We keep losing tenders from state technical colleges and public transport workshops for small laser welding cells, because we have no robot of our own. I want a six-axis laser welding robot arm with its own foot and a fibre-fed welding head, about 1,000 a year. It stands beside an 800 mm table in a closed, light-tight cell, with dust and spatter about. The data sheet we've promised says 1,444 mm reach from the upright axis to the wrist centre, 5 kg at the tool flange including the head, 120°/s on the first three axes and 280°/s on the wrist. The waist should turn through at least 300°. The beam should come back to the same place within 0.1 mm.

The tool face must be ISO 9409-1-40-4-M6. The laser arrives by a QBH plug on an 8 mm fibre with a 0.1 mm core, at 1064 nm. I want a spot no bigger than 0.5 mm and at least 100 mm of free air under the head. Cooling water comes at 4 bar and argon at 0.3 bar, in 6 mm hoses. Our controller feeds 230 V motors; it and the laser stay in their own cabinets. The foot has to fit a 700 mm square of floor, and everything bolted to it must stay under 350 kg.

These buyers repair things themselves and keep them for ten years or more, so whatever wears must be obtainable from more than one supplier. Aim for a build cost under €15,000 without controller and laser. We have the usual machine-builder's shop: sheet metal, welding, moulding, machining, gear cutting, round grinding, paint, electronics and assembly, plus foundries, forges, platers and heat treaters nearby. We can't grind gear flanks.

## Design

**What the arm has to hold up**

The worst static pose is full reach. I budget 32 kg from the elbow outward, including the 5 kg payload, and 20 kg for the lower arm. With links of 600 and 720 mm, a 120 mm rise at the elbow and the shoulder 150 mm ahead of the waist axis, reach is 150 + 600 sin 70° + √(720² + 120²) = 1,444 mm. The lower arm therefore needs 70° forward, and gets 60° backward.

The first question is where the elbow motor goes. A 1 kW motor weighs 6.8 kg; at the elbow it would add 6.8 × 9.81 × 0.564 = 38 N m to the shoulder, before counting its gears. I put it at the shoulder instead. A crank inside the lower arm's foot drives the elbow through a parallel rod, 150 mm off centre at both ends. The shoulder then carries about 9.81 × (32 × 0.564 + 20 × 0.28) = 230 N m, and the elbow drive under 100.

The wrist motors get the same treatment. Three of them weigh 5.4 kg, more than the whole payload, so they sit behind the elbow: one turns the tube, and two drive the wrist through it.

**Gears that a college can still buy parts for**

Strain-wave or cycloidal reducers would give less play, but few makers' units interchange, and three large ones per robot work against the price. I use spur gears with catalogue bearings. Axes 1 to 3 share one train: 13 to 157 teeth, then 12 to 110, or 110.7 to 1. A 4.3 N m motor gives 476 N m before losses, rated at 440, with the drive's peak held to 1,000. At 2,300 rpm the joint turns at 125°/s. Sharing the train means 3,000 input wheels, pinion shafts and motor pinions a year instead of three small batches.

We can't grind flanks, so accuracy has to come from elsewhere. Quenching a thin disc 220 mm across would distort it. The large wheels are therefore forged 42CrMo4, tempered first, with only the teeth induction-hardened; their seats are then ground true to the pitch circle. The small pinions are case-hardened 16MnCr5. Each intermediate shaft runs in two cups bored 0.15 mm off centre. Turning them sets the main mesh, and a hexagon bar through the hollow shaft keeps the two in step. The motor slides on its face to set the first mesh.

The output joints of axes 2 and 3 have little room, so eight M10 screws sit on a 22 mm radius. On a diamond-coated shim they hold 8 × 40 kN × 0.45 × 0.022 m = 3,170 N m, three times the peak.

**Rod, springs and castings**

The rod's leverage shrinks as the elbow bends. At 70° it is 150 × cos 70° = 51 mm, so 1,000 N m becomes 19.5 kN. Each eye has two walls of about 8 × 32 mm, which gives 38 MPa on average, against a yield of 180 for A356-T6. That leaves out the notch of the circlip groove, the bearing's press fit and the changing load: the eye's fatigue life must be worked out before release, and its wall thickened if it falls short. The plain 26 × 28 mm shank buckles at about four times the load. At the ends of travel the eyes meet polyurethane buffers, so the shank isn't bent.

Leaning back, the rod would touch the waist motor's hood just past 70°, and a rod cracked there could drop the upper arm. Axis 2 therefore ends at 60° backward, and its stop acts at 60.5°. A full-speed overrun squeezes that stop by 10 mm, or by 17 if the drive still pushes at its peak: 9° at a radius of 112 mm, which ends at about 69.5°. So thin a margin rests on a calculated stiffness; the stop must be squeezed in a test, warm, and made stiffer if it gives more.

Two tension springs relieve the shoulder motor. Wound from 8 mm wire, at 8.6 N/mm, they would carry all the weight at 45°, but at 70° they would pull 1.3 kN each, or 2 × 1.32 × 166 = 438 N m. About 205 N m would be left over, pointing upward. The motor could hold it, but once its brake is released the springs would throw the arm up at whoever is mending it. Their wire is therefore 6 mm, which gives 1.8 N/mm after 0.15 kN of initial tension. Stretched 155 mm at 70°, each pulls 0.15 + 0.28 = 0.43 kN: 2 × 0.43 × 166 = 143 N m, three tenths under the 204 that the budgeted arm weighs without payload. At 45° they give about 87 N m against 175 of weight, leaving the motor some 90. With the brake released the arm now sinks, so it must hang in a sling first. With the wrist or tube off, the arm could still rise, so the springs come off first.

At 1,000 a year, sand casting suits the large hollow bodies; it asks for draft, machining stock and even walls. Frame and lower arm are ductile iron because the stops of axis 2 strike between them. Base and gear covers are grey iron; the waist stop loads two of them. Its steel pin is meant to bend first; the strength of the iron round it is still to be worked out. Elbow housing, tube and wrist fork are aluminium, since their weight loads the shoulder. The motor hoods, three to a robot, justify a die-casting tool.

The pedestal is a welded box of 10 mm plate with a 16 mm top and an open front. At about 85 kg it leaves the arm its share of the 350. It puts the shoulder 765 mm above the floor, close to table height.

**Through the tube to the wrist**

Axis 4 has two spur stages, 50 to 1. Axes 5 and 6 use toothed belts, two coaxial shafts, spur gears and bevels, 50.7 to 1; mitre gears then turn the flange. The 9 mm inner shaft spans 738 mm and would sag 0.28 mm, over half of its 0.5 mm of radial room, so two acetal rings steady it inside the outer shaft.

The beam runs 147 mm ahead of the wrist centre. Five kilograms there ask 50 × 0.147 = 7.4 N m of axes 4 and 5, which are rated at 30 and 28. Axis 6 is rated at 8 N m, so the load's centre may lie 160 mm off its line.

**Light, water and cable**

Lenses of 50 and 200 mm turn the 0.1 mm core into a 0.4 mm spot, 124 mm under the head. A 150 mm focusing lens in the same seat would give 0.3 mm, but only about 74 mm under the head. The head's blocks and barrels are milled and turned from 6061. Argon sweeps across the cover glass and leaves round the beam.

An outside cable loop at the waist would sweep round with the rear motor, so the harness rises through the hollow column. It is 16 mm thick in 40 mm bushes and shares its twist over some 330 mm. Fibre and hoses stay outside, sliding through an opening ring on the tube, so that they can be changed without opening the arm. A board in the base reads six resolvers. Its 2.6 Ah cell, at 0.2 mA, keeps the turn counts for about 18 months.

**Building and mending it**

The gear sets are built on the bench. The base bolts to the waist wheel from below, the lower arm with its crank and rod slides between the gear cases, and the left gear set gives axis 2 its line before the bearing opposite is clamped. The upper arm, the rod's upper pin and the springs follow, then the harness. Covers, motors and wrist caps come off from outside. Plugged windows reach both belts, and dots mark each axis's zero.

**Check against the brief**

Not yet in the model that follows: a new fibre path, a spatter-proof sleeve for the hoses at the head, and drives without play. The first two hold up its release, as does the buyer's answer on the third.

- Reach 1,444 mm: missed for daily use, though the joints give it: at axis 2's 70° end the fibre bends too tightly, and a path that spares it has to be worked out.
- Table at 800 mm: met. With the lower arm 45° forward and the upper arm about 20° below level, the spot lands on it 1.44 m out.
- Payload 5 kg: met on static joint torque, with 230 of 440 N m at the shoulder and 7.4 of 28 at the wrist; acceleration and stiffness to be tested. Ten years' life: not shown; gear teeth and bearings have to be calculated for the buyer's duty. The head is estimated at 3.5 kg.
- Speeds: met one axis at a time, at 125°/s and at least 355°/s from the motors' rated speeds. Axes 2 and 3 are coupled, as are 4, 5 and 6, so combined moves can be slower.
- Waist 300°: met by the joint, 340°. Its harness twists 170° each way over 330 mm, about 515° a metre; the cable makers must confirm that, and a sample be cycled, before release. The fibre's slack loop to the laser cabinet, and the cell's own water and gas lines to the elbow, are to be tested through that swing.
- Return within 0.1 mm: missed. On the waist alone the tightest mesh position leaves 0.1 mm at the wrist at full reach; 0.015 mm of wheel run-out opens that to about a quarter of a millimetre. The shoulder, the elbow and the wrist add their own play: axis 4 keeps 0.09°, which is 0.4 mm at a spot 260 mm off its line. The resolvers sit on the motors and can't see it. Approaching seams from one side will help. This is the price of unground flanks, and of wrist spur gears on fixed centres. To meet it, all six axes need drives without play. Question to the buyer: is that worth its cost, still to be worked out, and reducers that may have only one supplier, or will a wider figure do?
- Tool face: met in its pattern, with four M6 and a 6 mm dowel hole on a 40 mm circle; the recess's depth and fit are to be checked against the standard. Spot: 0.4 mm by calculation, to be tested. Free air: met, 121 mm under the lowest screw heads.
- QBH plug and 230 V motors: met. Water, argon and sealing against dust: to be tested. Spatter: not yet met; the bare hoses at the head need a spatter-proof sleeve, which isn't in the model.
- Foot: met, 585 × 624 mm on the floor, and 695 mm long with the base's overhang at the rear. The plugs and cables that go on there need room beyond that. Mass: 313.5 kg estimated, to be weighed.
- Wear parts: met for bearings; belts, seals, motors with their brakes and cover glass are to be confirmed in these sizes with two makers; not yet met for gears and springs, which are made to drawing and still need a second supplier.
- Cost under €15,000: not costed; the parts list has to be priced before release. Spur gears, the shared train and sand castings serve it.

Other weak spots remain. Thick places in the frame, shoulder covers, belt case, rear hood and tube may hold shrinkage voids, so the first castings get sectioned. At the extremes of the wrist and of axes 2 and 3 the fibre bends too tightly for daily use, and programs must stay inside them. A broken fibre can burn, so its loops must be laid out anew for full reach, within its maker's smallest bend, and the controller will bar what poses remain. A full-speed crash into the waist stop bends its pin, which is then replaced.

design.py (build123d, millimetres) builds the pieces and their assembly, and ends with product, the parts list, where each made piece names the folder of its shop programs. Its other words: bodies: what moves as one, the first standing still; joins: how the copies of a body hold; joints: a tree, each at 0 in the pose drawn; loops: pins that close a linkage; couples: gears, screws, belts and cables; springs: their two ends; order: each copy with the way it comes from, and how far; show: about six seconds of the product at work; stands: false if it is held, hung or bolted down; mounted: what a wall, door or bench holds; yearly: how many are made in a year; spec: the ratings, loads, sizes and flows of such a product; drives: what moves each axis; tools: tool points with their payload; harnesses: wires and cables with their ends, holds and runs, cut to length; tolerances: datums, sizes and fits that matter, by piece. Part 1 of 5:

FILE: design.py
"""Six-axis laser welding robot: a parallel-link arm of 1444 mm reach on a welded pedestal, with a fibre-fed head.

Each link is drawn with x forward, y to the robot's left and z up, and is placed by the frames at the end.
"""

import functools
import math

from build123d import *
from build123d import SkipClean


# Axes
SHOULDER = (150, 475)
ARM_LENGTH, ELBOW_RISE, TUBE_LENGTH, FLANGE_REACH, CRANK_LENGTH = 600, 120, 720, 85, 150
# Axis 3 is the angle of the elbow; its crank turns by axes 2 and 3 together
POSE = {1: -13, 2: 15, 3: 11, 4: 0, 5: -26, 6: 0}
RANGE = {1: (-170, 170), 2: (-60, 70), 3: (-65, 70), 4: (-150, 150), 5: (-115, 115), 6: (-300, 300)}

# Foundry, fits and threads
DRAFT, STOCK, LIGHT_STOCK = 1.5, 3, 2
LEAD_IN, PRESS, SLIP, CLOSE, SNUG, K5, SMALL_K5, N7, P7, SHIM = 0.5, 0.03, 0.04, 0.02, 0.01, 0.012, 0.008, 0.02, 0.04, 0.5
EDGE_BREAK = 0.3  # on cut edges that a hand meets
PITCH = {2.5: 0.45, 3: 0.5, 4: 0.7, 5: 0.8, 6: 1, 8: 1.25, 10: 1.5, 12: 1.75, 16: 2, 20: 2.5}
CLEARANCE = {3: 3.4, 4: 4.5, 5: 5.5, 6: 6.6, 8: 9, 10: 11, 16: 18}

# Pedestal
PEDESTAL_HEIGHT, PLATE, TOP_PLATE = 290, 10, 16
PEDESTAL_X, PEDESTAL_HALF = (-266, 222), 215
FLOOR_X, FLOOR_HALF = (-290, 295), 312
WALL_HEIGHT = PEDESTAL_HEIGHT - PLATE - TOP_PLATE
ANCHORS = [(x, y) for x in (FLOOR_X[0] + 32, FLOOR_X[1] - 32) for y in (28 - FLOOR_HALF, FLOOR_HALF - 28)]
GUSSET_X, GUSSET_HEIGHT, GUSSET_FOOT, GUSSET_TOP = (-185, 180), 105, 68, 36

# Base
BASE_RADIUS, BASE_RIM, BASE_DRUM, BASE_TOP, BASE_WALL = 202, 8, 92, 123, 13
BOX_REAR, BOX_HALF, BOX_TOP, BOX_CREST, BOX_EAVES, BOX_HOLLOW = -395, 168, 192, -288, 54, 279
BASE_BOLTS, BOLT_SEAT, BOLT_BOSS = [(205, 0), (-245, 190), (-245, -190)], 31, 35
BASE_DOWELS, BASE_PIN_PLAY = [(x + 19.5, y) for x, y in BASE_BOLTS[1:]], 0.06  # a round dowel and a diamond pin
DRUM_OUTLINE = [(0, 0, BASE_RADIUS), (-232, BOX_HALF - 22, 20), (-232, 22 - BOX_HALF, 20)]
STOP_PIN_X, STOP_PIN_SEAT, STOP_PIN_LENGTH, STOP_PIN_D, STOP_PIN_DEPTH = 162, 100, 65, 20, 40
SLOPE = math.degrees(math.atan2(BOX_TOP - BOX_EAVES, BOX_CREST - BOX_REAR))
PANEL = Plane(((BOX_REAR + BOX_CREST) / 2, 0, (BOX_TOP + BOX_EAVES) / 2)).rotated((0, -SLOPE, 0))
PANEL_SIZE, PANEL_WINDOW, PANEL_THICK = (150, 290), (112, 244), 4
PANEL_SCREWS = [(x, y) for x in (-45, 45) for y in (-135, 135)]
BELLY_SCREWS = [(x, side * y) for x, y in ((-370, 161.5), (-296, 161.5), (-130, 177), (20, 194), (155, 119)) for side in (1, -1)]
BASE_CLAMP, BASE_HOLES = (-120, 0, 62), [(x, side * y) for x, y in ((-38, 166), (-225, 120)) for side in (1, -1)]
EARTH_SCREW, BELLY_SHEET = (BASE_CLAMP[0], 30), 1.5

# Gear set of axes 1 to 3: z runs along the output axis from a shoulder cover's joint face, x toward the motor
# The wheels' discs are never quenched: only their teeth are hardened, by induction, and their seats are then ground true to the pitch circle, within 0.015
# Play is what a mesh keeps at its tightest place, where it is set: 0.1 at full reach, and with that run-out 0.25 at its widest
MAIN_GEARS = dict(module=2, pinion=12, wheel=110, shift=0.4, play=0.006)
INPUT_GEARS = dict(module=1, pinion=13, wheel=157, shift=0.4, play=0.01)
centres = lambda gears: gears["module"] * (gears["pinion"] + gears["wheel"]) / 2
ratio = lambda gears: gears["wheel"] / gears["pinion"]
LAY_X = centres(MAIN_GEARS)
MOTOR_X = LAY_X + centres(INPUT_GEARS)
SHAFT_END, MAIN_SEAL_Z, MAIN_BEARING_Z, TAIL_BEARING_Z, TAIL_SEAL_Z, SHAFT_TAIL = -80, -73, -62, 22, 45, 53
WHEEL_Z, PINION_Z, INPUT_Z, MOTOR_PINION_Z = (-36, -8), (-40, -6), (-4, 12), (-5, 15)
LAY_ENDS, MOTOR_Z, KEYWAY = (-55, 33), 25, (6, 12.8)
LAY_SHIM_Z, GREASE_RING = LAY_ENDS[1] - 15 - SHIM, 0.3
ECCENTRIC, CUP_D, CUP_DEPTH, CUP_FLOOR, CUP_NUT = 0.15, 47, 16, 4.5, 11.5  # floor and nut count from the lay shaft's end
CUP_AT = (LAY_X, ECCENTRIC)
LINK_FLATS, LINK_PLAY, LINK_SOCKET, LAY_BORE = 6, 0.15, 8, 8  # the socket counts from the lay shaft's end
MAIN_TRACK, TAIL_TRACK = 88, 68
SEAL_LEADS = {MAIN_TRACK: 2.25, TAIL_TRACK: 2}  # DIN 3760
COLUMN_BEARING_Z, COLUMN_BORE = -92, 48
ring = lambda radius, count, start=0: [(radius * math.cos(math.radians(start + 360 * k / count)), radius * math.sin(math.radians(start + 360 * k / count))) for k in range(count)]
both = lambda *spots: [(u, side * v) for u, v in spots for side in (1, -1)]
moved = lambda spots, by: [(u + by[0], v + by[1]) for u, v in spots]
# Eight screws of class 10.9 at 40 kN on a friction shim (0.45) hold 3100 N m, three times the drive's peak
HUB_SCREWS, HUB_DOWEL, HUB_PILOT, FRICTION_SHIM = ring(22, 8, 22.5), (34, 0), 28, 0.2
COLUMN_SCREWS, COLUMN_DOWEL, COLUMN_PILOT = ring(35, 9)[1:], (35, 0), 56

# Gear cases
CASE_RADIUS, CASE_INNER, CASE_FACE, CASE_WALL, GEAR_LINE = 141, 72, 140, 11, 222
CASE_OUTLINE = [(0, 0, CASE_RADIUS), (205, -72, 36), (280, -14, 21), (280, 14, 21), (205, 72, 36)]
FOOT_OUTLINE = [(0, 0, CASE_RADIUS), (180, -72, 36), (243, -42, 26), (243, 42, 26), (180, 72, 36)]
CASE_SCREWS = [*ring(128, 8)[2:7], *both((70, 118), (165, 103), (222, 86)), (288, 0)]
FOOT_SCREWS = [*ring(128, 8)[2:7], *both((70, 117), (160, 100), (222, 71)), (256, 0)]
CASE_DOWELS, FOOT_DOWELS = [(118, 110), (118, -110)], [(115, 108), (115, -108)]
DOWEL_SEAT, DIAMOND_LAND, DIAMOND_PRESS = 10.5, {4: 1.1, 8: 2.2, 10: 2}, 0.02
CASE_CLAMPS, FOOT_CLAMPS = both((-120, 50), (194, 94)), both((-127, 22), (193, 87))
FOOT_FACE, DECK, COLUMN_STACK, NECK_FLOOR = 195, 258, 235, 262
FOOT_LAY_END = FOOT_FACE - COLUMN_STACK - LAY_ENDS[0]
BOSS_FACE, CARRIER_FACE, CARRIER_SCREWS = 99, 66, ring(71, 16)
COVER_SCREW_SEAT, FOOT_SCREW_SEAT, HUB_FACE, HUB_RADIUS = 27, 12, 55, 81
CAP_SCREWS, OIL_PLUG, DRAIN_PLUG = ring(73, 3, 60), (-40, -90), (30, -90)
MAGNET_PLUG, COVER_PAD = (-38, 218), -26
FILL_PLUG, FILL_SEAT, OIL_LEVEL = (-150, -86), 264, 244  # the oil stands in the input mesh of axis 1
BRACKET_SEAT, BRACKET_SCREWS, BRACKET_Y = 280, [(-78, 5), (-78, -30)], 54
FRAME_CLAMPS, DECK_MOUNTS, MOUNT_SEAT = [(-65, 415), (-5, 475)], [*both((-108, 88)), (-150, 86)], 270
# The trunk fills a sixth of its bushes, and twists over 330 along axis 1: 500 degrees a metre
TRUNK_D, BRANCH_D, CLAMP_PITCH, BUSH_BORE, GROMMET_D = 16, 15, 24, 40, 32

# Stops of axis 2: a polyurethane sector on each side of the lower arm meets a rib of the frame, flat on flat, half a degree past the range
# The drive's peak gives 11 MPa in their ribs; an overrun at full speed (85 J) squeezes their 35 mm by 10, with 17 kN
# The range ends at 60 backward, so that an overrun stays short of 70: just past that, the rod would touch the hood of motor 1
polar = lambda radius, angle: ring(radius, 1, angle)[0]
STOP_RADII, STOP_ANGLE, STOP_SPREAD, STOP_SEAT, STOP_SLEEVE, STOP_LUG = (88, 137), 72, 22, 58, 12, 22
STOP_SCREWS, STOP_SLOT, STOP_WALL = (101, 123), 2.5, 5.5
STOP_SLOTS = {95: 10.5, 103.5: 12, 112: 7, 120.5: 12, 129.5: 10.5}  # radius, and where each starts beside the screws
ARM_STOP = [polar(radius, STOP_ANGLE) for radius in STOP_SCREWS]
STOP_LUGS = [(STOP_ANGLE - limit + side * (STOP_SPREAD + 0.5), side) for limit, side in zip(RANGE[2], (1, -1))]  # the angle of its face, and the side that it stands on

# Main motors
MOTOR_SQUARE, MOTOR_LENGTH, MOTOR_PILOT, MOTOR_SCREWS = 112, 140, 80, ring(65, 4, 45)
MOTOR_SEAT = [(MOTOR_PILOT + 1, 3.5), (30, 11)]  # the motor slides on its face to set its mesh
HOOD_OUTLINE = [(0, 0, 60), (78, -34, 24), (78, 34, 24)]
HOOD_SCREWS, HOOD_DEPTH = ring(42, 3, 60), 36

# Lower arm and linkage
ARM_HALF, FOOT_HALF, ARM_ROOM, ARM_WALL = 52, 57, 45, 7
ARM_REAR, ARM_FRONT, FOOT_RADIUS, HEAD_RADIUS, HEAD_FACE, HEAD_GAP = -12, 78, 100, 42, 55, 22
BUFFER_SEAT, BUFFER_AT, BUFFER_SIZE = 112, (-22, 8), (44, 58, 16)
GUARD = Plane((67, 0, 474), (0, 1, 0), (-1, 0, 0)).rotated((0, -7.4, 0))
GUARD_HEIGHT, GUARD_SHEET, GUARD_SCREWS = 98, 1.5, [(38, 486)]
ARM_CLAMP_Z, ARM_HOLES = (245, 410), [(46, 142), (22, 300), (22, 420)]
FRONT_PAD, CLIP_SCREW = 1.5, (22, 282)
# The stops of axis 3 meet the rod's eyes, over their bearings, so that its shank isn't bent
# The lower one stands on a bridge between the arm's cheeks: an overrun at full speed (42 J) squeezes it by 9, with 9.3 kN
ELBOW_BUFFERS = [(14, (5, 141), 40, 30), (3, (0, 461), 40, 30)]  # seat, spot, diameter, height
# The upper one stands in a niche of the rear wall, whose floor carries the upper cable clamp on its other side
NICHE_Z, NICHE_HALF, NICHE_CORNER, NICHE_SEAT, NICHE_FLOOR = (385, 486), 25, 12, ELBOW_BUFFERS[1][0], 8
NICHE_FILLET = 3  # its back is rounded by a wall more, so that the wall stays even round the corner
BRIDGE, ARM_OPENING, ELBOW_SEAT = 16, 170, 30
ROD_DEPTH, ROD_HALF, ROD_EYE_HALF, ROD_GROOVE = 26, 14, 16, (55, 2.15)  # groove DIN 472
ROD_WEB, ROD_WEB_HALF = [(-6, 270), (-46, 385, 200), (-24, 586), (-6, 560)], 4
ROD_EYE_D, ROD_CORE_D, ROD_BEARING_HALF, ROD_HOLES, PIN_D, CRANK_WEB = 68, 39, 11.5, [(0, 45), (0, ARM_LENGTH - 45)], 32, (-43, -17)

# Balancing springs
SPRING_Y, SPRING_ANCHOR, SPRING_D, SPRING_WIRE, SPRING_COILS, SPRING_SEAT = 120, 166, 60, 6, 51, 46
LUG_FACE, LUG_TOP = 12, 232
PLUG_LENGTH, GUIDE_SEATS, GUIDE_LENGTH = 24, (10, 22), 280

# Elbow housing
HOUSING_REAR, HOUSING_FRONT, NOSE_FRONT, HOUSING_FLOOR, CHEEK_INNER, CHEEK_FACE, EAR_FACE = -58, 116, 132, 48, 58, 86, 80
EAR_X = -175
HOUSING_ROWS = [(-61, 84, 206, 36), (0, 84, 206, 38), (60, 81, 201, 46), (118, 72, 190, 56)]  # x, half width, top, corner
CASE_REAR, BELT_FLOOR, MOTOR_PLATE = -92, -65, 6
MOTOR_FACE, HOUSING_DOWELS = CASE_REAR - MOTOR_PLATE, [(72, 68), (-72, 68)]
HOUSING_SCREWS = [(side * y, z) for y, z in ((62, 190), (75, 146), (40, 57)) for side in (1, -1)]
ELBOW_CAP_SCREWS, HOUSING_HOLES = ring(33, 4, 45), [(-112, -30), (-66, -38), (58, 28)]
TOP_PAD, TOP_MOUNTS, HOOD_MOUNT, COUPLING_SCREWS = 208, [(-20, 2), (-30, 44)], (56, 122), [(4, 100), (4, 136)]

# Wrist drives
# The spur gears stand on fixed centres: their play leaves 0.07 to 0.1 of radial room for run-out (0.03), bores (0.02) and pilots (0.005)
# Shims set the play of the bevel and mitre gears. Axes 4, 5 and 6 keep 0.09, 0.05 and 0.07 degrees
TUBE_GEARS = dict(module=1, pinion=12, wheel=100, shift=0.4, play=0.07)
ROLL_GEARS = dict(module=0.8, pinion=12, wheel=72, shift=0.4, play=0.06)
WRIST_GEARS = dict(module=0.8, pinion=18, wheel=38, shift=0.3, play=0.05)
BEVEL_GEARS = dict(module=1, pinion=15, wheel=75, shift=0.35, toe=0.76, play=0.006)
MITRE_GEARS = dict(module=1.5, pinion=16, wheel=16, shift=0, toe=0.68, play=0.004)
BELT = dict(module=3 / math.pi, pinion=15, wheel=72)  # 3MGT, 85 teeth
ROLL_MOTOR = (0, ELBOW_RISE + 52)
ROLL_LAY_Z = (centres(TUBE_GEARS) ** 2 - centres(ROLL_GEARS) ** 2 + 52**2) / (2 * 52)
ROLL_LAY = (-math.sqrt(centres(TUBE_GEARS) ** 2 - ROLL_LAY_Z**2), ELBOW_RISE + ROLL_LAY_Z)
WRIST_MOTORS = [ROLL_MOTOR, *[(side * 51.3, ELBOW_RISE - 21) for side in (1, -1)]]  # each slides 0.9 either way on its screws, to tension its belt
STEADY_X, STEADY_GROOVE = -73.5, (11.5, 1.1)  # the bearing of the motor pinion of axis 4, and the groove of its snap ring
SMALL_SQUARE, SMALL_LENGTH, SMALL_PILOT, SMALL_SCREWS, SMALL_WASHER = 64, 135, 40, ring(37.5, 4, 45), 2
BELT_X, PULLEY_WIDTH, PULLEY_FLANGE, PULLEY_SCREW = {5: -78, 6: -86}, 7, (71, 0.7), 2.7
PULLEY_SCREW_X = {5: BELT_X[5] + PULLEY_WIDTH + PULLEY_SCREW, 6: BELT_X[6] - PULLEY_SCREW}
BELT_WINDOWS, FLAT_DEPTH, END_PLAY = both((BELT_X[5], 27)), 0.35, 0.3
SHAFT_REAR = {5: BELT_X[5], 6: CASE_REAR - 5}
# Two greased wear rings steady the inner shaft in the outer one's bore; their grooves count from its rear end
SHAFT_BORE, WEAR_GROOVES, WEAR_SEAT, WEAR_WIDTH, WEAR_PLAY = 10, (160, 610), 8, 6, 0.2
FLAT_LENGTH = {axis: PULLEY_SCREW_X[axis] - SHAFT_REAR[axis] + 2.5 for axis in (5, 6)}
# A tight key (P9) drives each large pulley, with 60 MPa at the peak; the set screw opposite only holds it in place
PULLEY_KEYS, PULLEY_KEY, PULLEY_KEYWAY = {5: (15, 3, 1.8, 7), 6: (8, 2, 1.2, 12)}, 10, 1.4  # shaft, width, depth in the shaft, middle
REAR_HOOD_DEPTH, HOOD_FLOOR, HOOD_ENTRY, MOTOR_BACK_SCREWS = 56, 1.5, (0, 120), ring(24, 4)
REAR_HOOD_SCREWS = [moved(MOTOR_BACK_SCREWS, motor)[k] for motor, k in zip(WRIST_MOTORS, (1, 0, 2))]
TIE_HEIGHT, TIE_SEAT = 6, 1.5  # low, so that the fibre passes the hood of motor 1 when the arm leans right back
HOOD_X = MOTOR_FACE - SMALL_LENGTH - HOOD_FLOOR
HOOD_BELLY = Plane((0, 66, -LIGHT_STOCK), (0, 0, 1), (0, -1, 0)).rotated((-DRAFT, 0, 0))
ELBOW_CLAMP_X = (CASE_REAR + HOUSING_REAR) / 2 - 1
TUBE_AXIS, TUBE_SCREWS = (0, ELBOW_RISE), ring(23.5, 6, 30)

# Arm tube and wrist
TUBE_REAR, TUBE_SHOULDER, FORK_LENGTH = -25, 120, 135
TUBE_FRONT = TUBE_LENGTH - FORK_LENGTH
TUBE_ROWS = [(180, 58, 58, 55), (330, 53, 54, 48), (470, 47, 53, 39), (TUBE_FRONT + LIGHT_STOCK, 44, 53, 25)]  # x, half width, half height, corner
FORK_HALF, FORK_RADIUS, FORK_GAP, FORK_POCKET, FORK_BULKHEAD = 44, 53, 23, 78, -79
FORK_DOWEL, FORK_SCREW_SEAT, LAY_BEARING_X, NEEDLE_X, SPACER_SCREW_X = (0, 46.5), -70, (-79, -61), -55, -67
FORK_SCREWS, WRIST_CAP_SCREWS, BEVEL_SCREWS = both((14, 44), (-14, 44)), ring(43.5, 4, 45), ring(12, 4, 45)
LAY_Y, LAY_ROOM = centres(WRIST_GEARS), 34  # the room round each lay gear is milled with its bearing seat
SPUR_X, SPUR_WIDTH = {5: -107, 6: -98}, 8
SLEEVE_BEARINGS = (-35, -1)  # from the front of the tube
TILT_HALF, TILT_NOSE, BEVEL_SEAT, BEVEL_BACK = 21, 66, 29, 36
BEVEL_FLANGE = BEVEL_SEAT - SHIM
TILT_DOWEL_SHANK, DRIVE_PIN_SHANK = 13, 5.5
TILT_DOWELS, MITRE_BORE, CARTRIDGE_REAR, CARTRIDGE_LOCK, CARTRIDGE_THREAD = ring(12, 2, 90), 9.5, 27, 42, (55, 63)
TOOL_SCREWS, TOOL_DOWEL = ring(20, 4, 45), (20, 0)  # ISO 9409-1-40-4-M6
SUPPORT_X, SUPPORT_SEAT, SUPPORT_REACH, SUPPORT_HOOK = 265, 60, 56, 50
RING_BORE, RING_HEIGHT, RING_SCREW = 40, 32, (74, -46)  # the screw's place in the support's blank

# Laser head
BEAM_X, BRACKET_FRONT, HEAD_FRONT, HEAD_HALF, HEAD_Z = 147, 97, 206, 30, (-31, 34)
MIRROR_TOP, COLLIMATOR_TOP, SOCKET_TOP, PLUG_TOP, FOCUS_END, BLOCK = 107, 170, 205, 308, -126, 54
CAMERA_X, HEAD_EAR, MOUNT_SCREWS = 192, 107, [(BEAM_X + u, v) for u, v in both((29, 24), (-29, 24))]
# Plano-convex aspheres of fused silica, their flat faces toward the fibre and the work: a 0.1 core gives a 0.4 spot
COLLIMATING, FOCUSING, STAND_OFF = 50, 200, 124  # focal lengths, and how far the spot lies under the head
LENS_EDGE, LENS_CLEAR, SILICA, CONIC, COVER_GLASS = 3, 10.8, 1.4496, -0.58, 2
sag = lambda focal, r: r * r / (focal * (SILICA - 1) + math.sqrt((focal * (SILICA - 1)) ** 2 - (1 + CONIC) * r * r))
back_focus = lambda focal: focal - (LENS_EDGE + sag(focal, LENS_CLEAR)) / SILICA
LENS_Z = (round(COLLIMATOR_TOP - back_focus(COLLIMATING), 1), round(FOCUS_END - 10 - STAND_OFF + back_focus(FOCUSING) + COVER_GLASS * (1 - 1 / SILICA), 1))  # the flat faces
SHIELD_SCREWS = [(180, -21), (194, -21)]
WATER_PORTS, GAS_PORT, PASSAGE, PLUG_PORTS = [(0, 88), (0, 58)], (0, -66), 20, [(0, 274), (0, 260)]
RECEIVER_SCREWS, BAYONET_Z, GAS_OUTLET_Z, THUMB_SCREWS = ring(16.5, 4, 45), (194, 197), FOCUS_END - 6.5, [(13, 45), (13.5, 102)]
GRIP_DIMPLES = [Plane((0, 0, 116), z_dir=way) for way in ring(1, 10)]
HEAD_SCREWS, BLOCK_SCREWS = both((38, 20), (-38, 20)), both((21, 21), (-21, 21))

# Bore, outside, width, and where the two rings part
BEARINGS = {
    "608": (8, 22, 7, 12.5), "688": (8, 16, 5, 10.6), "698": (8, 19, 6, 11.5), "6802": (15, 24, 5, 17.9), "6902": (15, 28, 7, 19.2),
    "6001": (12, 28, 8, 17.1), "6801": (12, 21, 5, 14.8), "6901": (12, 24, 6, 15.5), "61820": (100, 125, 13, 110), "71912": (60, 85, 13, 70), "71915": (75, 105, 16, 87),
    "22205": (25, 52, 23, 42), "32004": (20, 42, 15, 30), "32006": (30, 55, 17, 42), "32914": (70, 100, 20, 84), "32918": (90, 125, 23, 105),
}


# ---------------------------------------------------------------- Sketches and features
# A spot gives the two coordinates across an axis: (y, z) across X, (x, z) across Y, (x, y) across Z.

ACROSS = {"X": Plane.YZ, "Y": Plane.XZ, "Z": Plane.XY}
CUTS = [[]]


def piece(make):
    """Builds a piece once, and keeps the list of its machined features with it, as .cuts."""

    @functools.cache
    @functools.wraps(make)
    def built(*sizes):
        CUTS.append([])
        part = make(*sizes)
        part.cuts = CUTS.pop()
        return part

    return built


def point(axis, level, spot=(0, 0)):
    place = list(spot)
    place.insert("XYZ".index(axis), level)
    return Vector(place)


def across(axis, level):
    return Plane(point(axis, level), ACROSS[axis].x_dir, ACROSS[axis].z_dir)


def facing(way, level, spot=(0, 0)):
    """The plane at a spot of a face that looks toward way: "+X" to "-Z", or a slanted plane."""
    if isinstance(way, Plane):
        return Plane(way.from_local_coords((*spot, level)), way.x_dir, way.z_dir)
    return Plane(point(way[1], level, spot), ACROSS[way[1]].x_dir, point(way[1], int(way[0] + "1")))


def outline(*corners):
    """A polygon of corners (u, v), or (u, v, radius) where they are round."""
    with BuildSketch() as sketch:
        with BuildLine():
            Polyline([corner[:2] for corner in corners], close=True)
        make_face()
        for u, v, radius in (corner for corner in corners if len(corner) == 3 and corner[2]):
            fillet(sketch.vertices().sort_by_distance((u, v, 0))[0], radius)
    face = sketch.face()
    return face if face.normal_at().Z > 0 else -face


def oblong(u, v, radius=0):
    return outline((u[0], v[0], radius), (u[1], v[0], radius), (u[1], v[1], radius), (u[0], v[1], radius))


def centred(length, width, radius=0, at=(0, 0)):
    return oblong((at[0] - length / 2, at[0] + length / 2), (at[1] - width / 2, at[1] + width / 2), radius)


def disc(radius, at=(0, 0)):
    with BuildSketch() as sketch, Locations(at):
        Circle(radius)
    return sketch.face()


def wrap(circles, inset=0):
    """The outline of a taut band round circles (u, v, radius), which are listed anticlockwise."""
    rounds = [(Vector(u, v), radius - inset) for u, v, radius in circles]
    pairs = list(zip(rounds, rounds[1:] + rounds[:1]))
    normals = [math.atan2((b - a).Y, (b - a).X) - math.acos((r - s) / (b - a).length) for (a, r), (b, s) in pairs]
    rim = lambda circle, angle: circle[0] + Vector(math.cos(angle), math.sin(angle)) * circle[1]
    with BuildSketch() as sketch:
        with BuildLine():
            for k, (this, following) in enumerate(pairs):
                start, end = normals[k - 1], normals[k]
                ThreePointArc(rim(this, start), rim(this, start + (end - start) % math.tau / 2), rim(this, end))
                Line(rim(this, end), rim(following, end))
        make_face()
    return sketch.face()


def crowned(half, low, high, corner, low_corner=None):
    """A rounded section whose top and bottom fall away from the parting in its middle."""
    fall, low_corner = half * math.tan(math.radians(DRAFT)), corner if low_corner is None else low_corner
    return outline((0, low), (half, low + fall, low_corner), (half, high - fall, corner), (0, high), (-half, high - fall, corner), (-half, low + fall, low_corner))


def pad(face, axis, start, end, draft=0, edge=0, mode=Mode.ADD):
    """Extrudes a sketch along an axis, with draft and with a round edge at its end."""
    with BuildPart() as block:
        extrude(face, abs(end - start), taper=draft)
        if edge:
            fillet(block.faces().sort_by(Axis.Z)[-1].edges(), edge)
        if ACROSS[axis].z_dir.dot(point(axis, end - start)) < 0:
            mirror(about=Plane.XY, mode=Mode.REPLACE)
    add(across(axis, start) * block.part, mode=mode)


def slab(face, half, edge=0, draft=DRAFT, mode=Mode.ADD):
    """A side view drawn out to both sides of the parting at y = 0."""
    with BuildPart() as block:
        pad(face, "Y", 0, half, draft, edge)
        mirror(about=Plane.XZ)
    add(block.part, mode=mode)


def blend(part, radius):
    """Fillets the seam that the last feature made."""
    fillet(part.edges(Select.NEW), radius)


def spun(*corners, at=Plane.XY, mode=Mode.ADD):
    """Revolves a half section of corners (radius, z) about the plane's z."""
    revolve(at.location * (Plane.XZ * outline(*corners)), Axis(at.origin, at.z_dir), mode=mode)


def turned(start, steps, bore=(), edge=LEAD_IN, at=Plane.XY, mode=Mode.ADD, leads=()):
    """A turned body from z = start. Steps and bore are (diameter, z where it ends); outer corners are chamfered.

    Leads gives, for the diameters on which a seal runs, the height of a 1 in 2 taper."""

    def stairs(rows):
        levels = [start, *(z for _, z in rows)]
        return [Vector(d / 2, z) for k, (d, _) in enumerate(rows) for z in levels[k : k + 2]]

    corners = stairs(steps) + stairs(bore or [(0, steps[-1][1])])[::-1]
    section = []
    for before, here, after in zip(corners[-1:] + corners, corners, corners[1:] + corners[:1]):
        back, on = before - here, after - here
        outside = here in stairs(steps) or here.Y in (start, steps[-1][1])
        if 2 * here.X in leads and on.cross(back).Z > 0:
            section += [here + way.normalized() * leads[2 * here.X] * (2 if way.Y else 1) for way in (back, on)]
        elif edge and here.X and outside and on.cross(back).Z > 0 and min(back.length, on.length) > 1.5 * edge:
            section += [here + back.normalized() * edge, here + on.normalized() * edge]
        else:
            section.append(here)
    spun(*[(corner.X, corner.Y) for corner in section], at=at, mode=mode)
    CUTS[-1].append(dict(kind="section", way=None, corners=[(round(corner.X, 4), round(corner.Y, 4)) for corner in section]))


def sunk(kind, way, level, spots, section, **sizes):
    """Cuts a round hollow at each spot, and lists it. Its section is (diameter, depth), from the mouth down."""
    with BuildPart() as tool:
        spun((0, -section[0][1]), *[(d / 2, -depth) for d, depth in section], *([(0, -section[-1][1])] if section[-1][0] else []))
    mouths = [facing(way, level, spot) for spot in spots]
    with SkipClean():
        add([mouth * tool.part for mouth in mouths], mode=Mode.SUBTRACT)
    CUTS[-1].append(dict(kind=kind, way=way, at=[mouth.origin for mouth in mouths], out=mouths[0].z_dir, **sizes))


def drill_point(d, angle=140):
    """The length of a drill's point; drills over 25 are flat."""
    return d / 2 / math.tan(math.radians(angle / 2)) * (d <= 25)


def drilled(way, level, spots, d, depth, blind=False, sink=0, angle=140):
    mouth = [(sink, 0), (d, (sink - d) / 2)] if sink else [(d, 0)]
    sunk("drill", way, level, spots, [*mouth, (d, depth), (0, depth + drill_point(d, angle) * blind)], d=d, depth=depth, blind=blind, sink=sink)


def clamp_holes(way, level, spots, depth, recess=0, wide=14):
    """Drilled in the raw casting, to screw it down for milling; a recess keeps the heads under a milled face."""
    for d, deep in [(CLEARANCE[6], depth)] * (depth > 0) + [(wide, recess)] * (recess > 0):
        drilled(way, level, spots, d, deep, blind=d > CLEARANCE[6], angle=118)
        CUTS[-1][-1]["way"] = "raw"


def zero_mark(way, level, spot):
    """Two such dots stand in line at the zero of an axis; its resolver then gives the zero within that turn of the motor."""
    drilled(way, level, [spot], 3, 1.5, blind=True, angle=118)
    CUTS[-1][-1]["way"] = "mark"


def reamed(way, level, spots, d, depth, blind=False, jig=False):
    pilot = d - 0.2
    floor = [(pilot, depth), (pilot, depth + 1), (0, depth + 1 + drill_point(pilot))] if blind else []
    if jig:
        floor = [(d, depth + 0.5), (0, depth + 0.5 + drill_point(pilot, 118))]
    sunk("ream", way, level, spots, [(d, 0), (d, depth), *floor], d=pilot, depth=depth + blind, blind=blind, size=d, length=depth)


def tapped(way, level, spots, size, length, blind=True, pitch=None):
    """A thread of that length; a blind one is drilled two pitches deeper."""
    pitch = pitch or PITCH[size]
    core, depth = round(size - pitch + 0.001, 1), length + 2 * pitch * blind
    floor = [(core, length), (core, depth), (0, depth + drill_point(core))] if blind else []
    sunk("tap", way, level, spots, [(size, 0), (size, length), *floor], d=core, depth=depth, blind=blind, size=size, length=length, pitch=pitch)


def bored(way, level, spots, steps, fits=(), cored=0, in_line=False):
    """Steps (diameter, depth) with flat floors. The diameters in fits are seats, and have a lead-in; those in line are finished by line_bored."""
    section, start = [], 0
    for d, depth in steps:
        section += [(d + 2 * LEAD_IN, start), (d, start + LEAD_IN), (d, depth)] if d in fits else [(d, start), (d, depth)]
        start = depth
    sunk("bore", way, level, spots, section, steps=steps, fits=fits, cored=cored, in_line=in_line)


def line_bored(way, level, spots, d, depth):
    """Finishes seats that lie in line, in one pass from one side."""
    sunk("line", way, level, spots, [(d, 0), (d, depth)], d=d, depth=depth)


def spot_faced(way, level, spots, d, stock=STOCK, cored=0):
    outward = 1 if isinstance(way, Plane) or way[0] == "+" else -1
    bored(way, level + outward * stock, spots, [(d, stock)], cored=cored)


def faced(way, level, stock=STOCK):
    """Takes off all that stands beyond that level."""
    split(bisect_by=facing(way, level), keep=Keep.BOTTOM)
    CUTS[-1].append(dict(kind="face", way=way, at=[facing(way, level).origin], out=facing(way, level).z_dir, stock=stock))


def pocketed(way, level, face, depth):
    floor = level - int(way[0] + "1") * depth
    pad(face, way[1], level, floor, mode=Mode.SUBTRACT)
    CUTS[-1].append(dict(kind="pocket", way=way, at=[facing(way, level).origin], out=facing(way, level).z_dir, face=across(way[1], floor) * face, depth=depth))


def dressed(plate, windows=False):
    """Breaks the cut edges round both faces of a flat plate."""
    faces = plate.faces().filter_by(Plane.XY).sort_by(Axis.Z)
    chamfer([edge for face in faces for edge in (face if windows else face.outer_wire()).edges()], EDGE_BREAK)
    CUTS[-1].append(dict(kind="dressed", way=None, flat=faces[0], windows=windows))


def sign(side):
    return "+" if side > 0 else "-"


# ---------------------------------------------------------------- Teeth


def member(gears, which):
    """Module, teeth, shift and backlash of a pair's "pinion" or "wheel"."""
    # The flanks stay as hobbed, for no machine here grinds them
    return gears["module"], gears[which], gears["shift"] * (1 if which == "pinion" else -1), gears["play"] / 2


def tip(gears, which):
    module, teeth, shift, _ = member(gears, which)
    return module * (teeth + 2 + 2 * shift)


def flank(module, teeth, shift, backlash):
    """Radius and half angle of a 20 degree involute tooth, from root to tip."""
    pressure, pitch = math.radians(20), module * teeth / 2
    base, root, crest = pitch * math.cos(pressure), pitch + module * (shift - 1.25), pitch + module * (shift + 1)
    involute = lambda angle: math.tan(angle) - angle
    thick = (module * (math.pi / 2 + 2 * shift * math.tan(pressure)) - backlash) / (2 * pitch) + involute(pressure)
    low = max(base, root)
    radii = [root] * (root < base) + [low + (crest - low) * share for share in (0, 0.15, 0.4, 0.7, 1)]
    return [(radius, thick - involute(math.acos(min(base / radius, 1)))) for radius in radii]


def hobbed(gears, which, start, end):
    """Cuts spur teeth into a blank; one tooth stands on +x."""
    module, teeth, shift, backlash = member(gears, which)
    side = [Vector(radius, 0).rotate(Axis.Z, math.degrees(half)) for radius, half in flank(module, teeth, shift, backlash)]
    other = [Vector(corner.X, -corner.Y).rotate(Axis.Z, 360 / teeth) for corner in side]
    with BuildSketch(Plane.XY.offset(start)) as gap:
        with BuildLine():
            for corners in (side, other):
                for arc in [corners[-5::2]] if teeth > 30 else [corners[-5:-2], corners[-3:]]:
                    ThreePointArc(arc)
                if len(corners) > 5:
                    Line(corners[:2])
            Line(side[0], other[0])
            Polyline(side[-1], (side[-1] + other[-1]) * 0.55, other[-1])
        make_face()
    cutter = extrude(gap.sketch, end - start, dir=(0, 0, 1), mode=Mode.PRIVATE)
    with SkipClean(), PolarLocations(0, teeth):
        add(cutter, mode=Mode.SUBTRACT)
    CUTS[-1].append(dict(kind="teeth", way=None, module=module, teeth=teeth, shift=shift, backlash=backlash, start=start, end=end))


def bevel_teeth(gears, which, front, hub):
    """A straight bevel gear with its apex at the origin. It begins at z = front; hub lists corners (radius, z) behind the teeth."""
    module, teeth, shift, backlash = member(gears, which)
    cone = math.atan2(teeth, gears["pinion"] + gears["wheel"] - teeth)
    distance, back = module * teeth / 2 / math.sin(cone), module * teeth / 2 / math.cos(cone)
    along, up = Vector(math.sin(cone), 0, math.cos(cone)), Vector(math.cos(cone), 0, -math.sin(cone))
    toe, heel = gears["toe"], lambda height: along * distance + up * height
    crest, root = heel(module * (1 + shift)), heel(module * (shift - 1.6))
    rim = [(corner.X, corner.Z) for corner in (root * toe, crest * toe, crest, root)]
    spun((0, front or rim[0][1]), *([(rim[0][0] - 1, front)] if front else rim[:1]), *rim[1:], *hub, (0, hub[-1][1]))
    side = flank(module, 2 * back / module, shift, backlash)
    gap = [(radius * math.cos(half := math.pi * module / 2 / back - thick) - back, radius * math.sin(half)) for radius, thick in (side if teeth < 40 else (side[0], side[-1]))]
    gap.append((gap[-1][0] + module / 2, gap[-1][1] + module / 8))
    corners = [heel(h) + Vector(0, w, 0) for h, w in gap] + [heel(h) - Vector(0, w, 0) for h, w in gap[::-1]]
    cutter = Solid.make_loft([Wire.make_polygon([corner * size for corner in corners]) for size in (toe - 0.06, 1.02)], ruled=True)
    with SkipClean(), PolarLocations(0, teeth, 180 / teeth):
        add(cutter, mode=Mode.SUBTRACT)


def pulley_d(which):
    return round(BELT["module"] * BELT[which] - 0.76, 2)


def grooved(which, way, level):
    # Grooves for a 3MGT belt, plunged round
    sunk("plunge", way, level, ring(pulley_d(which) / 2 - 0.25, BELT[which]), [(2, 0), (2, PULLEY_WIDTH)], d=2, depth=PULLEY_WIDTH)


# ---------------------------------------------------------------- Sheet metal


def allowance(thickness, radius):
    """The flat length of a square bend."""
    return math.pi / 2 * (radius + 0.43 * thickness)


def folded(flat, thickness, radius, bends):
    """Folds a blank at right angles along lines (x, 1 for up or -1 for down); what lies at x = 0 stays flat."""
    half = allowance(thickness, radius) / 2
    strip = lambda a, b: (flat & oblong(sorted((a, b)), (-999, 999))).face()
    ends = {side: sorted((side * x, way) for x, way in bends if side * x > 0) + [(999, 0)] for side in (1, -1)}
    extrude(strip(half - ends[-1][0][0], ends[1][0][0] - half), thickness, dir=(0, 0, 1))
    for side, lines in ends.items():
        place = Location()
        for (x, way), (following, _) in zip(lines, lines[1:]):
            zone = strip(side * (x - half), side * (x + half)).bounding_box()
            hinge = Pos(side * (x - half), 0, thickness + radius if way > 0 else -radius)
            root = across("X", side * (x - half)) * oblong((zone.min.Y, zone.max.Y), (0, thickness))
            revolve(place * root, Axis((0, 0, 0), (0, -side * way, 0)).located(place * hinge), 90)
            place = place * hinge * Rot(0, -90 * side * way, 0) * hinge.inverse() * Pos(-2 * side * half, 0, 0)
            add(place * extrude(strip(side * (x + half), side * (following - half)), thickness, dir=(0, 0, 1), mode=Mode.PRIVATE))
    CUTS[-1].append(dict(kind="blank", way=None, flat=flat, thickness=thickness, radius=radius, bends=bends))


# ---------------------------------------------------------------- Pedestal


@piece
def make_floor_plate():
    with BuildPart() as plate:
        with BuildSketch():
            add(oblong(FLOOR_X, (-FLOOR_HALF, FLOOR_HALF), 5))
            with Locations(ANCHORS):
                Circle(CLEARANCE[16] / 2, mode=Mode.SUBTRACT)
            with Locations((ANCHORS[-1][0], 0), *both((0, ANCHORS[-1][1]))):
                Circle(7, mode=Mode.SUBTRACT)
        extrude(amount=PLATE)
        dressed(plate)
    return plate.part


@piece
def make_top_plate():
    with BuildPart() as plate:
        pad(oblong(PEDESTAL_X, (-PEDESTAL_HALF, PEDESTAL_HALF), 2), "Z", 0, TOP_PLATE)
        dressed(plate)
        tapped("+Z", TOP_PLATE, BASE_BOLTS, 16, TOP_PLATE, blind=False)
        reamed("+Z", TOP_PLATE, BASE_DOWELS, 10, TOP_PLATE)
    return plate.part


@piece
def make_side_wall():
    with BuildPart() as wall:
        pad(oblong(PEDESTAL_X, (0, WALL_HEIGHT)), "Z", 0, PLATE)
        dressed(wall)
    return wall.part


@piece
def make_rear_wall():
    half = PEDESTAL_HALF - PLATE
    with BuildPart() as wall:
        pad(oblong((-half, half), (0, WALL_HEIGHT)), "Z", 0, PLATE)
        pad(oblong((-110, 150), (25, 200), 30), "Z", 0, PLATE, mode=Mode.SUBTRACT)  # cable window
        dressed(wall, windows=True)
    return wall.part


@piece
def make_gusset():
    with BuildPart() as gusset:
        pad(outline((0, 0), (GUSSET_FOOT, 0), (GUSSET_TOP, GUSSET_HEIGHT, 3), (0, GUSSET_HEIGHT)), "Z", 0, PLATE)
    return gusset.part


# ---------------------------------------------------------------- Base


def base_shell(wall, low):
    """The drum, its conical roof and the connector box; with a wall, the room inside them."""
    with BuildPart() as box:
        pad(oblong((BOX_REAR + wall, -190), (wall - BOX_HALF, BOX_HALF - wall), 18 - wall), "Z", low, BOX_TOP - wall, DRAFT)
        split(bisect_by=PANEL.offset(-wall - 1), keep=Keep.BOTTOM)
        spun((0, BASE_DRUM - 2 - wall), (BOX_HOLLOW - 3 + wall, BASE_DRUM - 2 - wall, 6 + wall), (BOX_HOLLOW + wall, BOX_TOP + 10), (0, BOX_TOP + 10), mode=Mode.SUBTRACT)
    with BuildPart() as shell:
        pad(wrap(DRUM_OUTLINE, wall), "Z", low, BASE_DRUM - wall, 3, 6)
        spun((0, 60), (186 - wall, 60), (184 - wall, BASE_DRUM - 1 - wall), (88, BASE_TOP - 3 - wall), (0, BASE_TOP - 3 - wall))
        add(box.part)
    return shell.part


@functools.cache
def base_room():
    """The hollow under the base, between its ribs and bosses."""
    with BuildPart() as room:
        add(base_shell(BASE_WALL, BASE_RIM - 10))
        spun((0, 98), (56, 98, 4), (66, BASE_TOP), (0, BASE_TOP), mode=Mode.SUBTRACT)
        with Locations((0, 0, 110)), PolarLocations(140, 4, 45):
            Box(180, 9, 70, mode=Mode.SUBTRACT)
        pad(disc(29, BASE_BOLTS[0]), "Z", -10, BASE_DRUM, mode=Mode.SUBTRACT)
        pad(disc(26, (STOP_PIN_X, 0)), "Z", STOP_PIN_SEAT, STOP_PIN_SEAT - STOP_PIN_DEPTH, 5, 3, mode=Mode.SUBTRACT)
        pad(centred(26, 82, 10, BASE_CLAMP[:2]), "Z", BASE_TOP, BASE_CLAMP[2], 2, mode=Mode.SUBTRACT)
    return room.part


@functools.cache
def base_skin():
    with BuildPart() as base:
        add(base_shell(0, BASE_RIM))
        pad(wrap([(-120, 150, 22), (-245, 184, 35), (-378, 160, 22), (-378, -160, 22), (-245, -184, 35), (-120, -150, 22)]), "Z", BASE_RIM, 24, 3, 4)
        blend(base, 5)
        for bolt in BASE_BOLTS:
            pad(disc(28, bolt), "Z", BASE_RIM, BOLT_BOSS, 3, 2)
            blend(base, 3)
            pad(disc(28, bolt), "Z", BASE_RIM, -STOCK, 3)
        pad(disc(72), "Z", 110, BASE_TOP + STOCK, 5)
        blend(base, 5)
        pad(disc(17, (STOP_PIN_X, 0)), "Z", 85, STOP_PIN_SEAT + STOCK, 5)
        blend(base, 3)
        for side in (1, -1):  # ribs for the front pair of clamp holes
            with BuildPart():
                pad(oblong((-62, -14), sorted((side * 50, side * 186)), 8), "Z", 84, 130, 6)
                pad(outline((0, 80), (side * 200, 80), (side * 200, 96), (side * 172, 98), (side * 80, BASE_TOP - 1), (0, BASE_TOP - 1)), "X", -70, 0, mode=Mode.INTERSECT)
        extrude(PANEL.offset(-6) * centred(PANEL_SIZE[0] + 4, PANEL_SIZE[1] + 8, 8), 6, taper=12)
    return base.part


@functools.cache
def base_casting():
    with BuildPart() as base:
        add(base_skin())
        add(base_room(), mode=Mode.SUBTRACT)
        extrude(PANEL.offset(-BASE_WALL - 2) * centred(*PANEL_WINDOW, 12, (-4, 0)), 20, mode=Mode.SUBTRACT)
        pad(disc(COLUMN_BORE / 2 - STOCK), "Z", 90, 130, mode=Mode.SUBTRACT)
    return base.part


@piece
def make_base():
    with BuildPart() as base:
        add(base_casting())
        clamp_holes("+Z", BASE_DRUM + 10, BASE_HOLES, 30)
        spot_faced("-Z", 0, BASE_BOLTS, 58)
        spot_faced("-Z", 100, [(0, 0)], 92, LIGHT_STOCK, cored=COLUMN_BORE - 2 * STOCK)
        reamed("-Z", 0, BASE_DOWELS, 10, 14, blind=True)
        tapped("-Z", BASE_RIM, BELLY_SCREWS, 4, 11)
        tapped("-Z", BASE_CLAMP[2], [*both((BASE_CLAMP[0], TRUNK_D / 2 + 6)), EARTH_SCREW], 5, 12)
        spot_faced("+Z", BASE_TOP, [(0, 0)], 150, cored=COLUMN_BORE - 2 * STOCK)
        bored("+Z", BASE_TOP, [(0, 0)], [(COLUMN_PILOT, 5), (COLUMN_BORE, 24)], fits=[COLUMN_PILOT], cored=COLUMN_BORE - 2 * STOCK)
        drilled("+Z", BASE_TOP, COLUMN_SCREWS, CLEARANCE[10], 23)
        reamed("+Z", BASE_TOP, [COLUMN_DOWEL], 8, 12, blind=True)
        spot_faced("+Z", BOLT_SEAT, BASE_BOLTS[:1], 34, BASE_DRUM - BOLT_SEAT)
        spot_faced("+Z", STOP_PIN_SEAT, [(STOP_PIN_X, 0)], 34)
        reamed("+Z", STOP_PIN_SEAT, [(STOP_PIN_X, 0)], STOP_PIN_D, STOP_PIN_DEPTH)
        drilled("-Z", 0, BASE_BOLTS, CLEARANCE[16], BOLT_BOSS)
        spot_faced("+Z", BOLT_SEAT, BASE_BOLTS[1:], 34, BOLT_BOSS - BOLT_SEAT)
        tapped(PANEL, 0, PANEL_SCREWS, 6, BASE_WALL + 1, blind=False)
    return base.part


@piece
def make_belly_plate():
    """Closes the whole underside of the base."""
    with BuildPart() as plate:
        with BuildSketch():
            add([wrap(DRUM_OUTLINE, 1), oblong((BOX_REAR + 1, -190), (1 - BOX_HALF, BOX_HALF - 1), 17)])
            with Locations(BASE_BOLTS):
                Circle(28.5, mode=Mode.SUBTRACT)
            with Locations(BELLY_SCREWS):
                Circle(CLEARANCE[4] / 2, mode=Mode.SUBTRACT)
        extrude(amount=BELLY_SHEET)
    return plate.part


# ---------------------------------------------------------------- Frame and gear cases


def gear_plane(side):
    """The joint face of the left (1) or right (-1) shoulder case, in the frame."""
    line = Vector(1, 0, 0).rotate(Axis.Y, -GEAR_LINE)
    return Plane(point("Y", side * CASE_FACE, SHOULDER), line, (0, side, 0))


def on_shoulder(spots, about=SHOULDER):
    """Spots of a gear set, as they lie in the side view."""
    turn = lambda spot: Vector(spot[:2]).rotate(Axis.Z, GEAR_LINE) + Vector(about)
    return [(turn(spot).X, turn(spot).Y, *spot[2:]) for spot in spots]


def on_foot(spots):
    """Spots of a gear set, as they lie in the plan of axis 1."""
    return [(-spot[0], -spot[1], *spot[2:]) for spot in spots]

def oil_room(circles, bosses, clamps):
    """The inside of a gear case, less the bosses of its screws, dowels and clamping holes."""
    with BuildSketch() as room:
        add(wrap(circles, CASE_WALL))
        with Locations(bosses):
            Circle(10, mode=Mode.SUBTRACT)
        with Locations(clamps):
            Circle(13, mode=Mode.SUBTRACT)
    return room.face()


def cup_seat(way, level, spots, depth):
    """Takes an eccentric cup whose bearing ends at that depth, its O-ring and its stud."""
    floor = depth + CUP_FLOOR
    bored(way, level, spots, [(CUP_D, floor), (25, floor + 1.6), (21, depth + CUP_NUT + 3)], fits=[CUP_D])


@functools.cache
def frame_skin():
    with BuildPart() as frame:
        pad(wrap(on_foot(FOOT_OUTLINE), 2), "Z", FOOT_FACE, DECK, 0, 8)
        pad(wrap(on_foot(FOOT_OUTLINE), -2), "Z", FOOT_FACE - STOCK, FOOT_FACE + 10, 0, 3)
        loft([across("Z", 204) * oblong((-70, 120), (-100, 100), 85), across("Z", 262) * oblong((-40, 146), (-132, 132), 70), across("Z", 385) * oblong((60, 196), (-136, 136), 40)], ruled=True)
        blend(frame, 4)
        for side in (1, -1):
            pad(wrap(on_shoulder(CASE_OUTLINE)), "Y", side * (CASE_FACE + STOCK), side * CASE_INNER, -1.1, 14)
        slab(outline((-100, NECK_FLOOR), (126, NECK_FLOOR, 10), (182, 400), (300, 400), (300, 500), (-100, 500)), CASE_INNER, 0, 0, mode=Mode.SUBTRACT)
        pad(outline((-36, NECK_FLOOR + 6, 8), (36, NECK_FLOOR + 6, 8), (CASE_INNER, 360), (CASE_INNER, 410), (-CASE_INNER, 410), (-CASE_INNER, 360)), "X", 100, 300, mode=Mode.SUBTRACT)
        for side in (1, -1):
            pad(disc(82, SHOULDER), "Y", side * 76, side * (CARRIER_FACE - (side < 0) * LIGHT_STOCK), 5, 2)
            blend(frame, 3)
            for angle, hand in STOP_LUGS:
                lug = Pos(SHOULDER) * Rot(0, 0, angle) * oblong(STOP_RADII, sorted((0, hand * STOP_LUG)), 3)
                pad(lug, "Y", side * (CASE_INNER + 7), side * (STOP_SEAT + 2), 0, 1)
        spun((0, 250), (63, 250), (62, 277, 6), (52, 292), (0, 292))
        blend(frame, 4)
        pad(disc(34, (-LAY_X, 0)), "Z", 250, COLUMN_STACK + LAY_ENDS[1] + CUP_NUT + LIGHT_STOCK, 3, 5)
        blend(frame, 5)
        pad(centred(MOTOR_SQUARE + 4, MOTOR_SQUARE + 4, 18, (-MOTOR_X, 0)), "Z", 245, COLUMN_STACK + MOTOR_Z + STOCK)
        for spot in BRACKET_SCREWS:
            pad(disc(10, spot), "Z", 250, BRACKET_SEAT, 3)
        for spot in DECK_MOUNTS:
            pad(disc(10, spot), "Z", 250, MOUNT_SEAT, 3)
        pad(disc(12, FILL_PLUG), "Z", 250, FILL_SEAT + LIGHT_STOCK, 3)
        pad(disc(19, MAGNET_PLUG), "Y", 100, CASE_FACE + STOCK, 3)
    return frame.part


@functools.cache
def frame_casting():
    lay = on_shoulder([(LAY_X, 0)])[0]
    with BuildPart() as case:
        pad(oil_room(on_shoulder(CASE_OUTLINE), on_shoulder(CASE_SCREWS + CASE_DOWELS), on_shoulder(CASE_CLAMPS)), "Y", CASE_FACE + STOCK, CASE_INNER + 8)
        pad(disc(81, SHOULDER), "Y", CASE_INNER, BOSS_FACE + LIGHT_STOCK, 2, mode=Mode.SUBTRACT)
        pad(disc(33, lay), "Y", CASE_INNER, BOSS_FACE + LIGHT_STOCK, 2, mode=Mode.SUBTRACT)
        pad(disc(55 - STOCK, SHOULDER), "Y", 60, 110)
    with BuildPart() as frame:
        add(frame_skin())
        add([case.part, case.part.mirror(Plane.XZ)], mode=Mode.SUBTRACT)
        pad(oil_room(on_foot(FOOT_OUTLINE), on_foot(FOOT_SCREWS + FOOT_DOWELS), on_foot(FOOT_CLAMPS)), "Z", FOOT_FACE - STOCK, DECK - 8, mode=Mode.SUBTRACT)
        pad(disc(45 - STOCK), "Z", 240, 300, mode=Mode.SUBTRACT)
    return frame.part


@piece
def make_frame():
    lay, nut_face = on_shoulder([CUP_AT]), CASE_FACE + LAY_ENDS[0] - CUP_NUT
    roof, motor_face, lay_top = DECK - 8, COLUMN_STACK + MOTOR_Z, COLUMN_STACK + LAY_ENDS[1]
    with BuildPart() as frame:
        add(frame_casting())
        clamp_holes("-Z", FOOT_FACE - STOCK, on_foot(FOOT_CLAMPS), 77)
        faced("-Z", FOOT_FACE)
        bored("-Z", roof, [(0, 0)], [(100 - N7, 27), (90, 43)], fits=[100 - N7, 90], cored=90 - 2 * STOCK)
        cup_seat("-Z", roof, on_foot([CUP_AT]), lay_top - roof)
        tapped("-Z", FOOT_FACE, on_foot(FOOT_SCREWS), 8, 21)
        reamed("-Z", FOOT_FACE, on_foot(FOOT_DOWELS), 8, 12, blind=True)
        pocketed("+Z", 283, centred(MOTOR_SQUARE + 22, MOTOR_SQUARE + 30, 11, (-MOTOR_X - 10, 0)), 283 - motor_face)
        spot_faced("+Z", lay_top + CUP_NUT, on_foot([CUP_AT]), 38, LIGHT_STOCK)
        bored("+Z", motor_face, [(-MOTOR_X, 0)], MOTOR_SEAT)
        tapped("+Z", motor_face, moved(MOTOR_SCREWS, (-MOTOR_X, 0)), 8, 13)
        tapped("+Z", BRACKET_SEAT, BRACKET_SCREWS, 6, 16)
        tapped("+Z", MOUNT_SEAT, DECK_MOUNTS, 5, 8)
        spot_faced("+Z", FILL_SEAT, [FILL_PLUG], 24, LIGHT_STOCK)
        tapped("+Z", FILL_SEAT, [FILL_PLUG], 12, FILL_SEAT - roof, blind=False, pitch=1.5)
        for side in (1, -1):
            way = sign(side) + "Y"
            clamp_holes(way, side * (CASE_FACE + STOCK), on_shoulder(CASE_CLAMPS), CASE_FACE + STOCK - CASE_INNER, 8, 17)
            faced(way, side * CASE_FACE)
            spot_faced(way, side * BOSS_FACE, [SHOULDER], 166, LIGHT_STOCK, cored=110 - 2 * STOCK)
            spot_faced(way, side * BOSS_FACE, lay, 70, LIGHT_STOCK)
            bored(way, side * BOSS_FACE, [SHOULDER], [(125 - N7, 21), (110, 36)], fits=[125 - N7, 110], cored=110 - 2 * STOCK)
            cup_seat(way, side * BOSS_FACE, lay, BOSS_FACE - CASE_FACE - LAY_ENDS[0])
            sunk("back", way, side * nut_face, lay, [(33, 0), (33, 4)], d=33, bore=21, cutter=20, neck=7)
            tapped(way, side * CASE_FACE, on_shoulder(CASE_SCREWS), 8, 21)
            reamed(way, side * CASE_FACE, on_shoulder(CASE_DOWELS), 8, 12, blind=True)
        drilled("-Y", -BOSS_FACE, moved(CARRIER_SCREWS, SHOULDER), 7, BOSS_FACE - CARRIER_FACE + LIGHT_STOCK)
        sunk("back", "-Y", -CARRIER_FACE, [SHOULDER], [(168, 0), (168, 4)], d=168, bore=110, cutter=100, neck=32)
        tapped("+Y", CASE_FACE, [MAGNET_PLUG], 20, 20, blind=False, pitch=1.5)
        zero_mark("+X", CASE_RADIUS + 2, (0, FOOT_FACE + 4))  # over the stop pin
        zero_mark("+X", SHOULDER[0] + CASE_RADIUS + 1.1, (90, SHOULDER[1]))
    return frame.part


@functools.cache
def cover_skin():
    """The left shoulder cover in the side view, about axis 2; its joint face lies at y = 0."""
    at = lambda *spots: on_shoulder(spots, (0, 0))
    with BuildPart() as cover:
        pad(wrap(at(*CASE_OUTLINE)), "Y", -STOCK, 22, 2, 11)
        spun((0, 15), (136, 15), (135, 25, 4), (110, 40, 40), (HUB_RADIUS + 3, 47, 4), (HUB_RADIUS + 1, HUB_FACE + LIGHT_STOCK), (0, HUB_FACE + LIGHT_STOCK), at=facing("+Y", 0))
        blend(cover, 6)
        pad(disc(35, at((LAY_X, 0))[0]), "Y", 15, HUB_FACE + LIGHT_STOCK, 4, 4)
        pad(wrap(at(*[(MOTOR_X + u, v, 14) for u, v in MOTOR_SCREWS])), "Y", 15, MOTOR_Z + LIGHT_STOCK, 3)
        for spot in at(*CASE_SCREWS):
            pad(disc(11, spot), "Y", 10, COVER_SCREW_SEAT + LIGHT_STOCK, 3)
        pad(disc(14, at(OIL_PLUG)[0]), "Y", 20, 46, 4)
        blend(cover, 3)
        for spot in at(*CAP_SCREWS):
            pad(disc(13, spot), "Y", 30, HUB_FACE + LIGHT_STOCK, 3)
        pad(Rot(0, 0, COVER_PAD) * oblong((80, 118), (-13, 13), 6), "Y", 20, 45, 6, 2)
        pad(outline((-48, 120), (30, 120), (20, 175, 30), (14, LUG_TOP, 6), (-42, LUG_TOP, 6)), "Y", -STOCK, 24, 2, 1.5)
    return cover.part


@functools.cache
def cover_casting(side):
    at = lambda *spots: on_shoulder(spots, (0, 0))
    with BuildPart() as room:
        pad(wrap(at((0, 0, 116), (LAY_X + 25, -20, 70), (MOTOR_X + 20, 0, 42), (LAY_X + 25, 20, 70))), "Y", -STOCK, 15, 3, 4)
        spun((62, 10), (110, 10), (108, 31, 6), (64, 39, 6), at=facing("+Y", 0))
        pad(disc(37, at((LAY_X, 0))[0]), "Y", 45, 16, 4, mode=Mode.SUBTRACT)
        pad(disc(45 - LIGHT_STOCK), "Y", 10, HUB_FACE + 3, 2)
    with BuildPart() as cover:
        add(cover_skin())
        add(room.part, mode=Mode.SUBTRACT)
        if side < 0:
            mirror(about=Plane.XZ, mode=Mode.REPLACE)
    return cover.part


def shoulder_cover(side):
    at = lambda *spots: on_shoulder(spots, (0, 0))
    inner, outer = sign(-side) + "Y", sign(side) + "Y"
    with BuildPart() as cover:
        add(cover_casting(side))
        clamp_holes(inner, -side * STOCK, at(*CASE_CLAMPS), 33, 8)
        faced(outer, side * HUB_FACE, LIGHT_STOCK)
        pocketed(outer, side * HUB_FACE, wrap(at(*[(MOTOR_X + u + 8 * (u > 0), v * 1.15, 11) for u, v in MOTOR_SCREWS])), HUB_FACE - MOTOR_Z)
        spot_faced(outer, side * COVER_SCREW_SEAT, at(*CASE_SCREWS), 22, 11)
        spot_faced(outer, side * 44, at(OIL_PLUG), 28, 5)
        bored(outer, side * HUB_FACE, [(0, 0)], [(90, 14)], fits=[90], cored=82)
        bored(outer, side * HUB_FACE, at(CUP_AT), [(CUP_D, HUB_FACE - LAY_ENDS[1] - CUP_NUT)], fits=[CUP_D])
        bored(outer, side * MOTOR_Z, at((MOTOR_X, 0)), MOTOR_SEAT)
        tapped(outer, side * MOTOR_Z, at(*moved(MOTOR_SCREWS, (MOTOR_X, 0))), 8, 13)
        tapped(outer, side * HUB_FACE, at(*CAP_SCREWS), 5, 9)
        tapped(outer, side * 44, at(OIL_PLUG), 12, 29, blind=False, pitch=1.5)
        drilled(outer, side * COVER_SCREW_SEAT, at(*CASE_SCREWS), CLEARANCE[8], COVER_SCREW_SEAT)
        faced(inner, 0)
        pocketed(inner, 0, oblong((-62, 44), (CASE_RADIUS + 2, LUG_TOP + 12), 11), LUG_FACE)
        bored(inner, side * 15, [(0, 0)], [(100 - N7, 27)], fits=[100 - N7], cored=82)
        cup_seat(inner, side * 15, at(CUP_AT), LAY_ENDS[1] - 15)
        reamed(inner, 0, at(*CASE_DOWELS), 8, 10, blind=True)
        tapped(inner, side * LUG_FACE, [(0, SPRING_ANCHOR)], 10, 12, blind=False)
        drilled(inner, side * LUG_FACE, [(-16, LUG_TOP - 24)], 14, 12)  # lifting eye
    return cover.part


@piece
def make_left_cover():
    return shoulder_cover(1)


@piece
def make_right_cover():
    return shoulder_cover(-1)


@functools.cache
def bottom_cover_skin():
    """The cover of axis 1, drawn upside down from its joint face, x toward the motor."""
    with BuildPart() as cover:
        pad(wrap(FOOT_OUTLINE, -1), "Z", -STOCK, FOOT_SCREW_SEAT + LIGHT_STOCK, 2, 3)
        spun((0, 5), (119, 5), (116, 24, 10), (HUB_RADIUS + 2, 42, 6), (HUB_RADIUS, 67), (0, 67))
        blend(cover, 3)
        pad(disc(34, (LAY_X, 0)), "Z", 5, FOOT_LAY_END + CUP_NUT + LIGHT_STOCK, 4, 4)
        pad(centred(44, 32, 7, (STOP_PIN_X + 4, 0)), "Z", 5, 48, 2, 3)  # meets the stop pin
        blend(cover, 3)
        pad(disc(13, DRAIN_PLUG), "Z", 5, 38, 4)
        blend(cover, 3)
    return cover.part
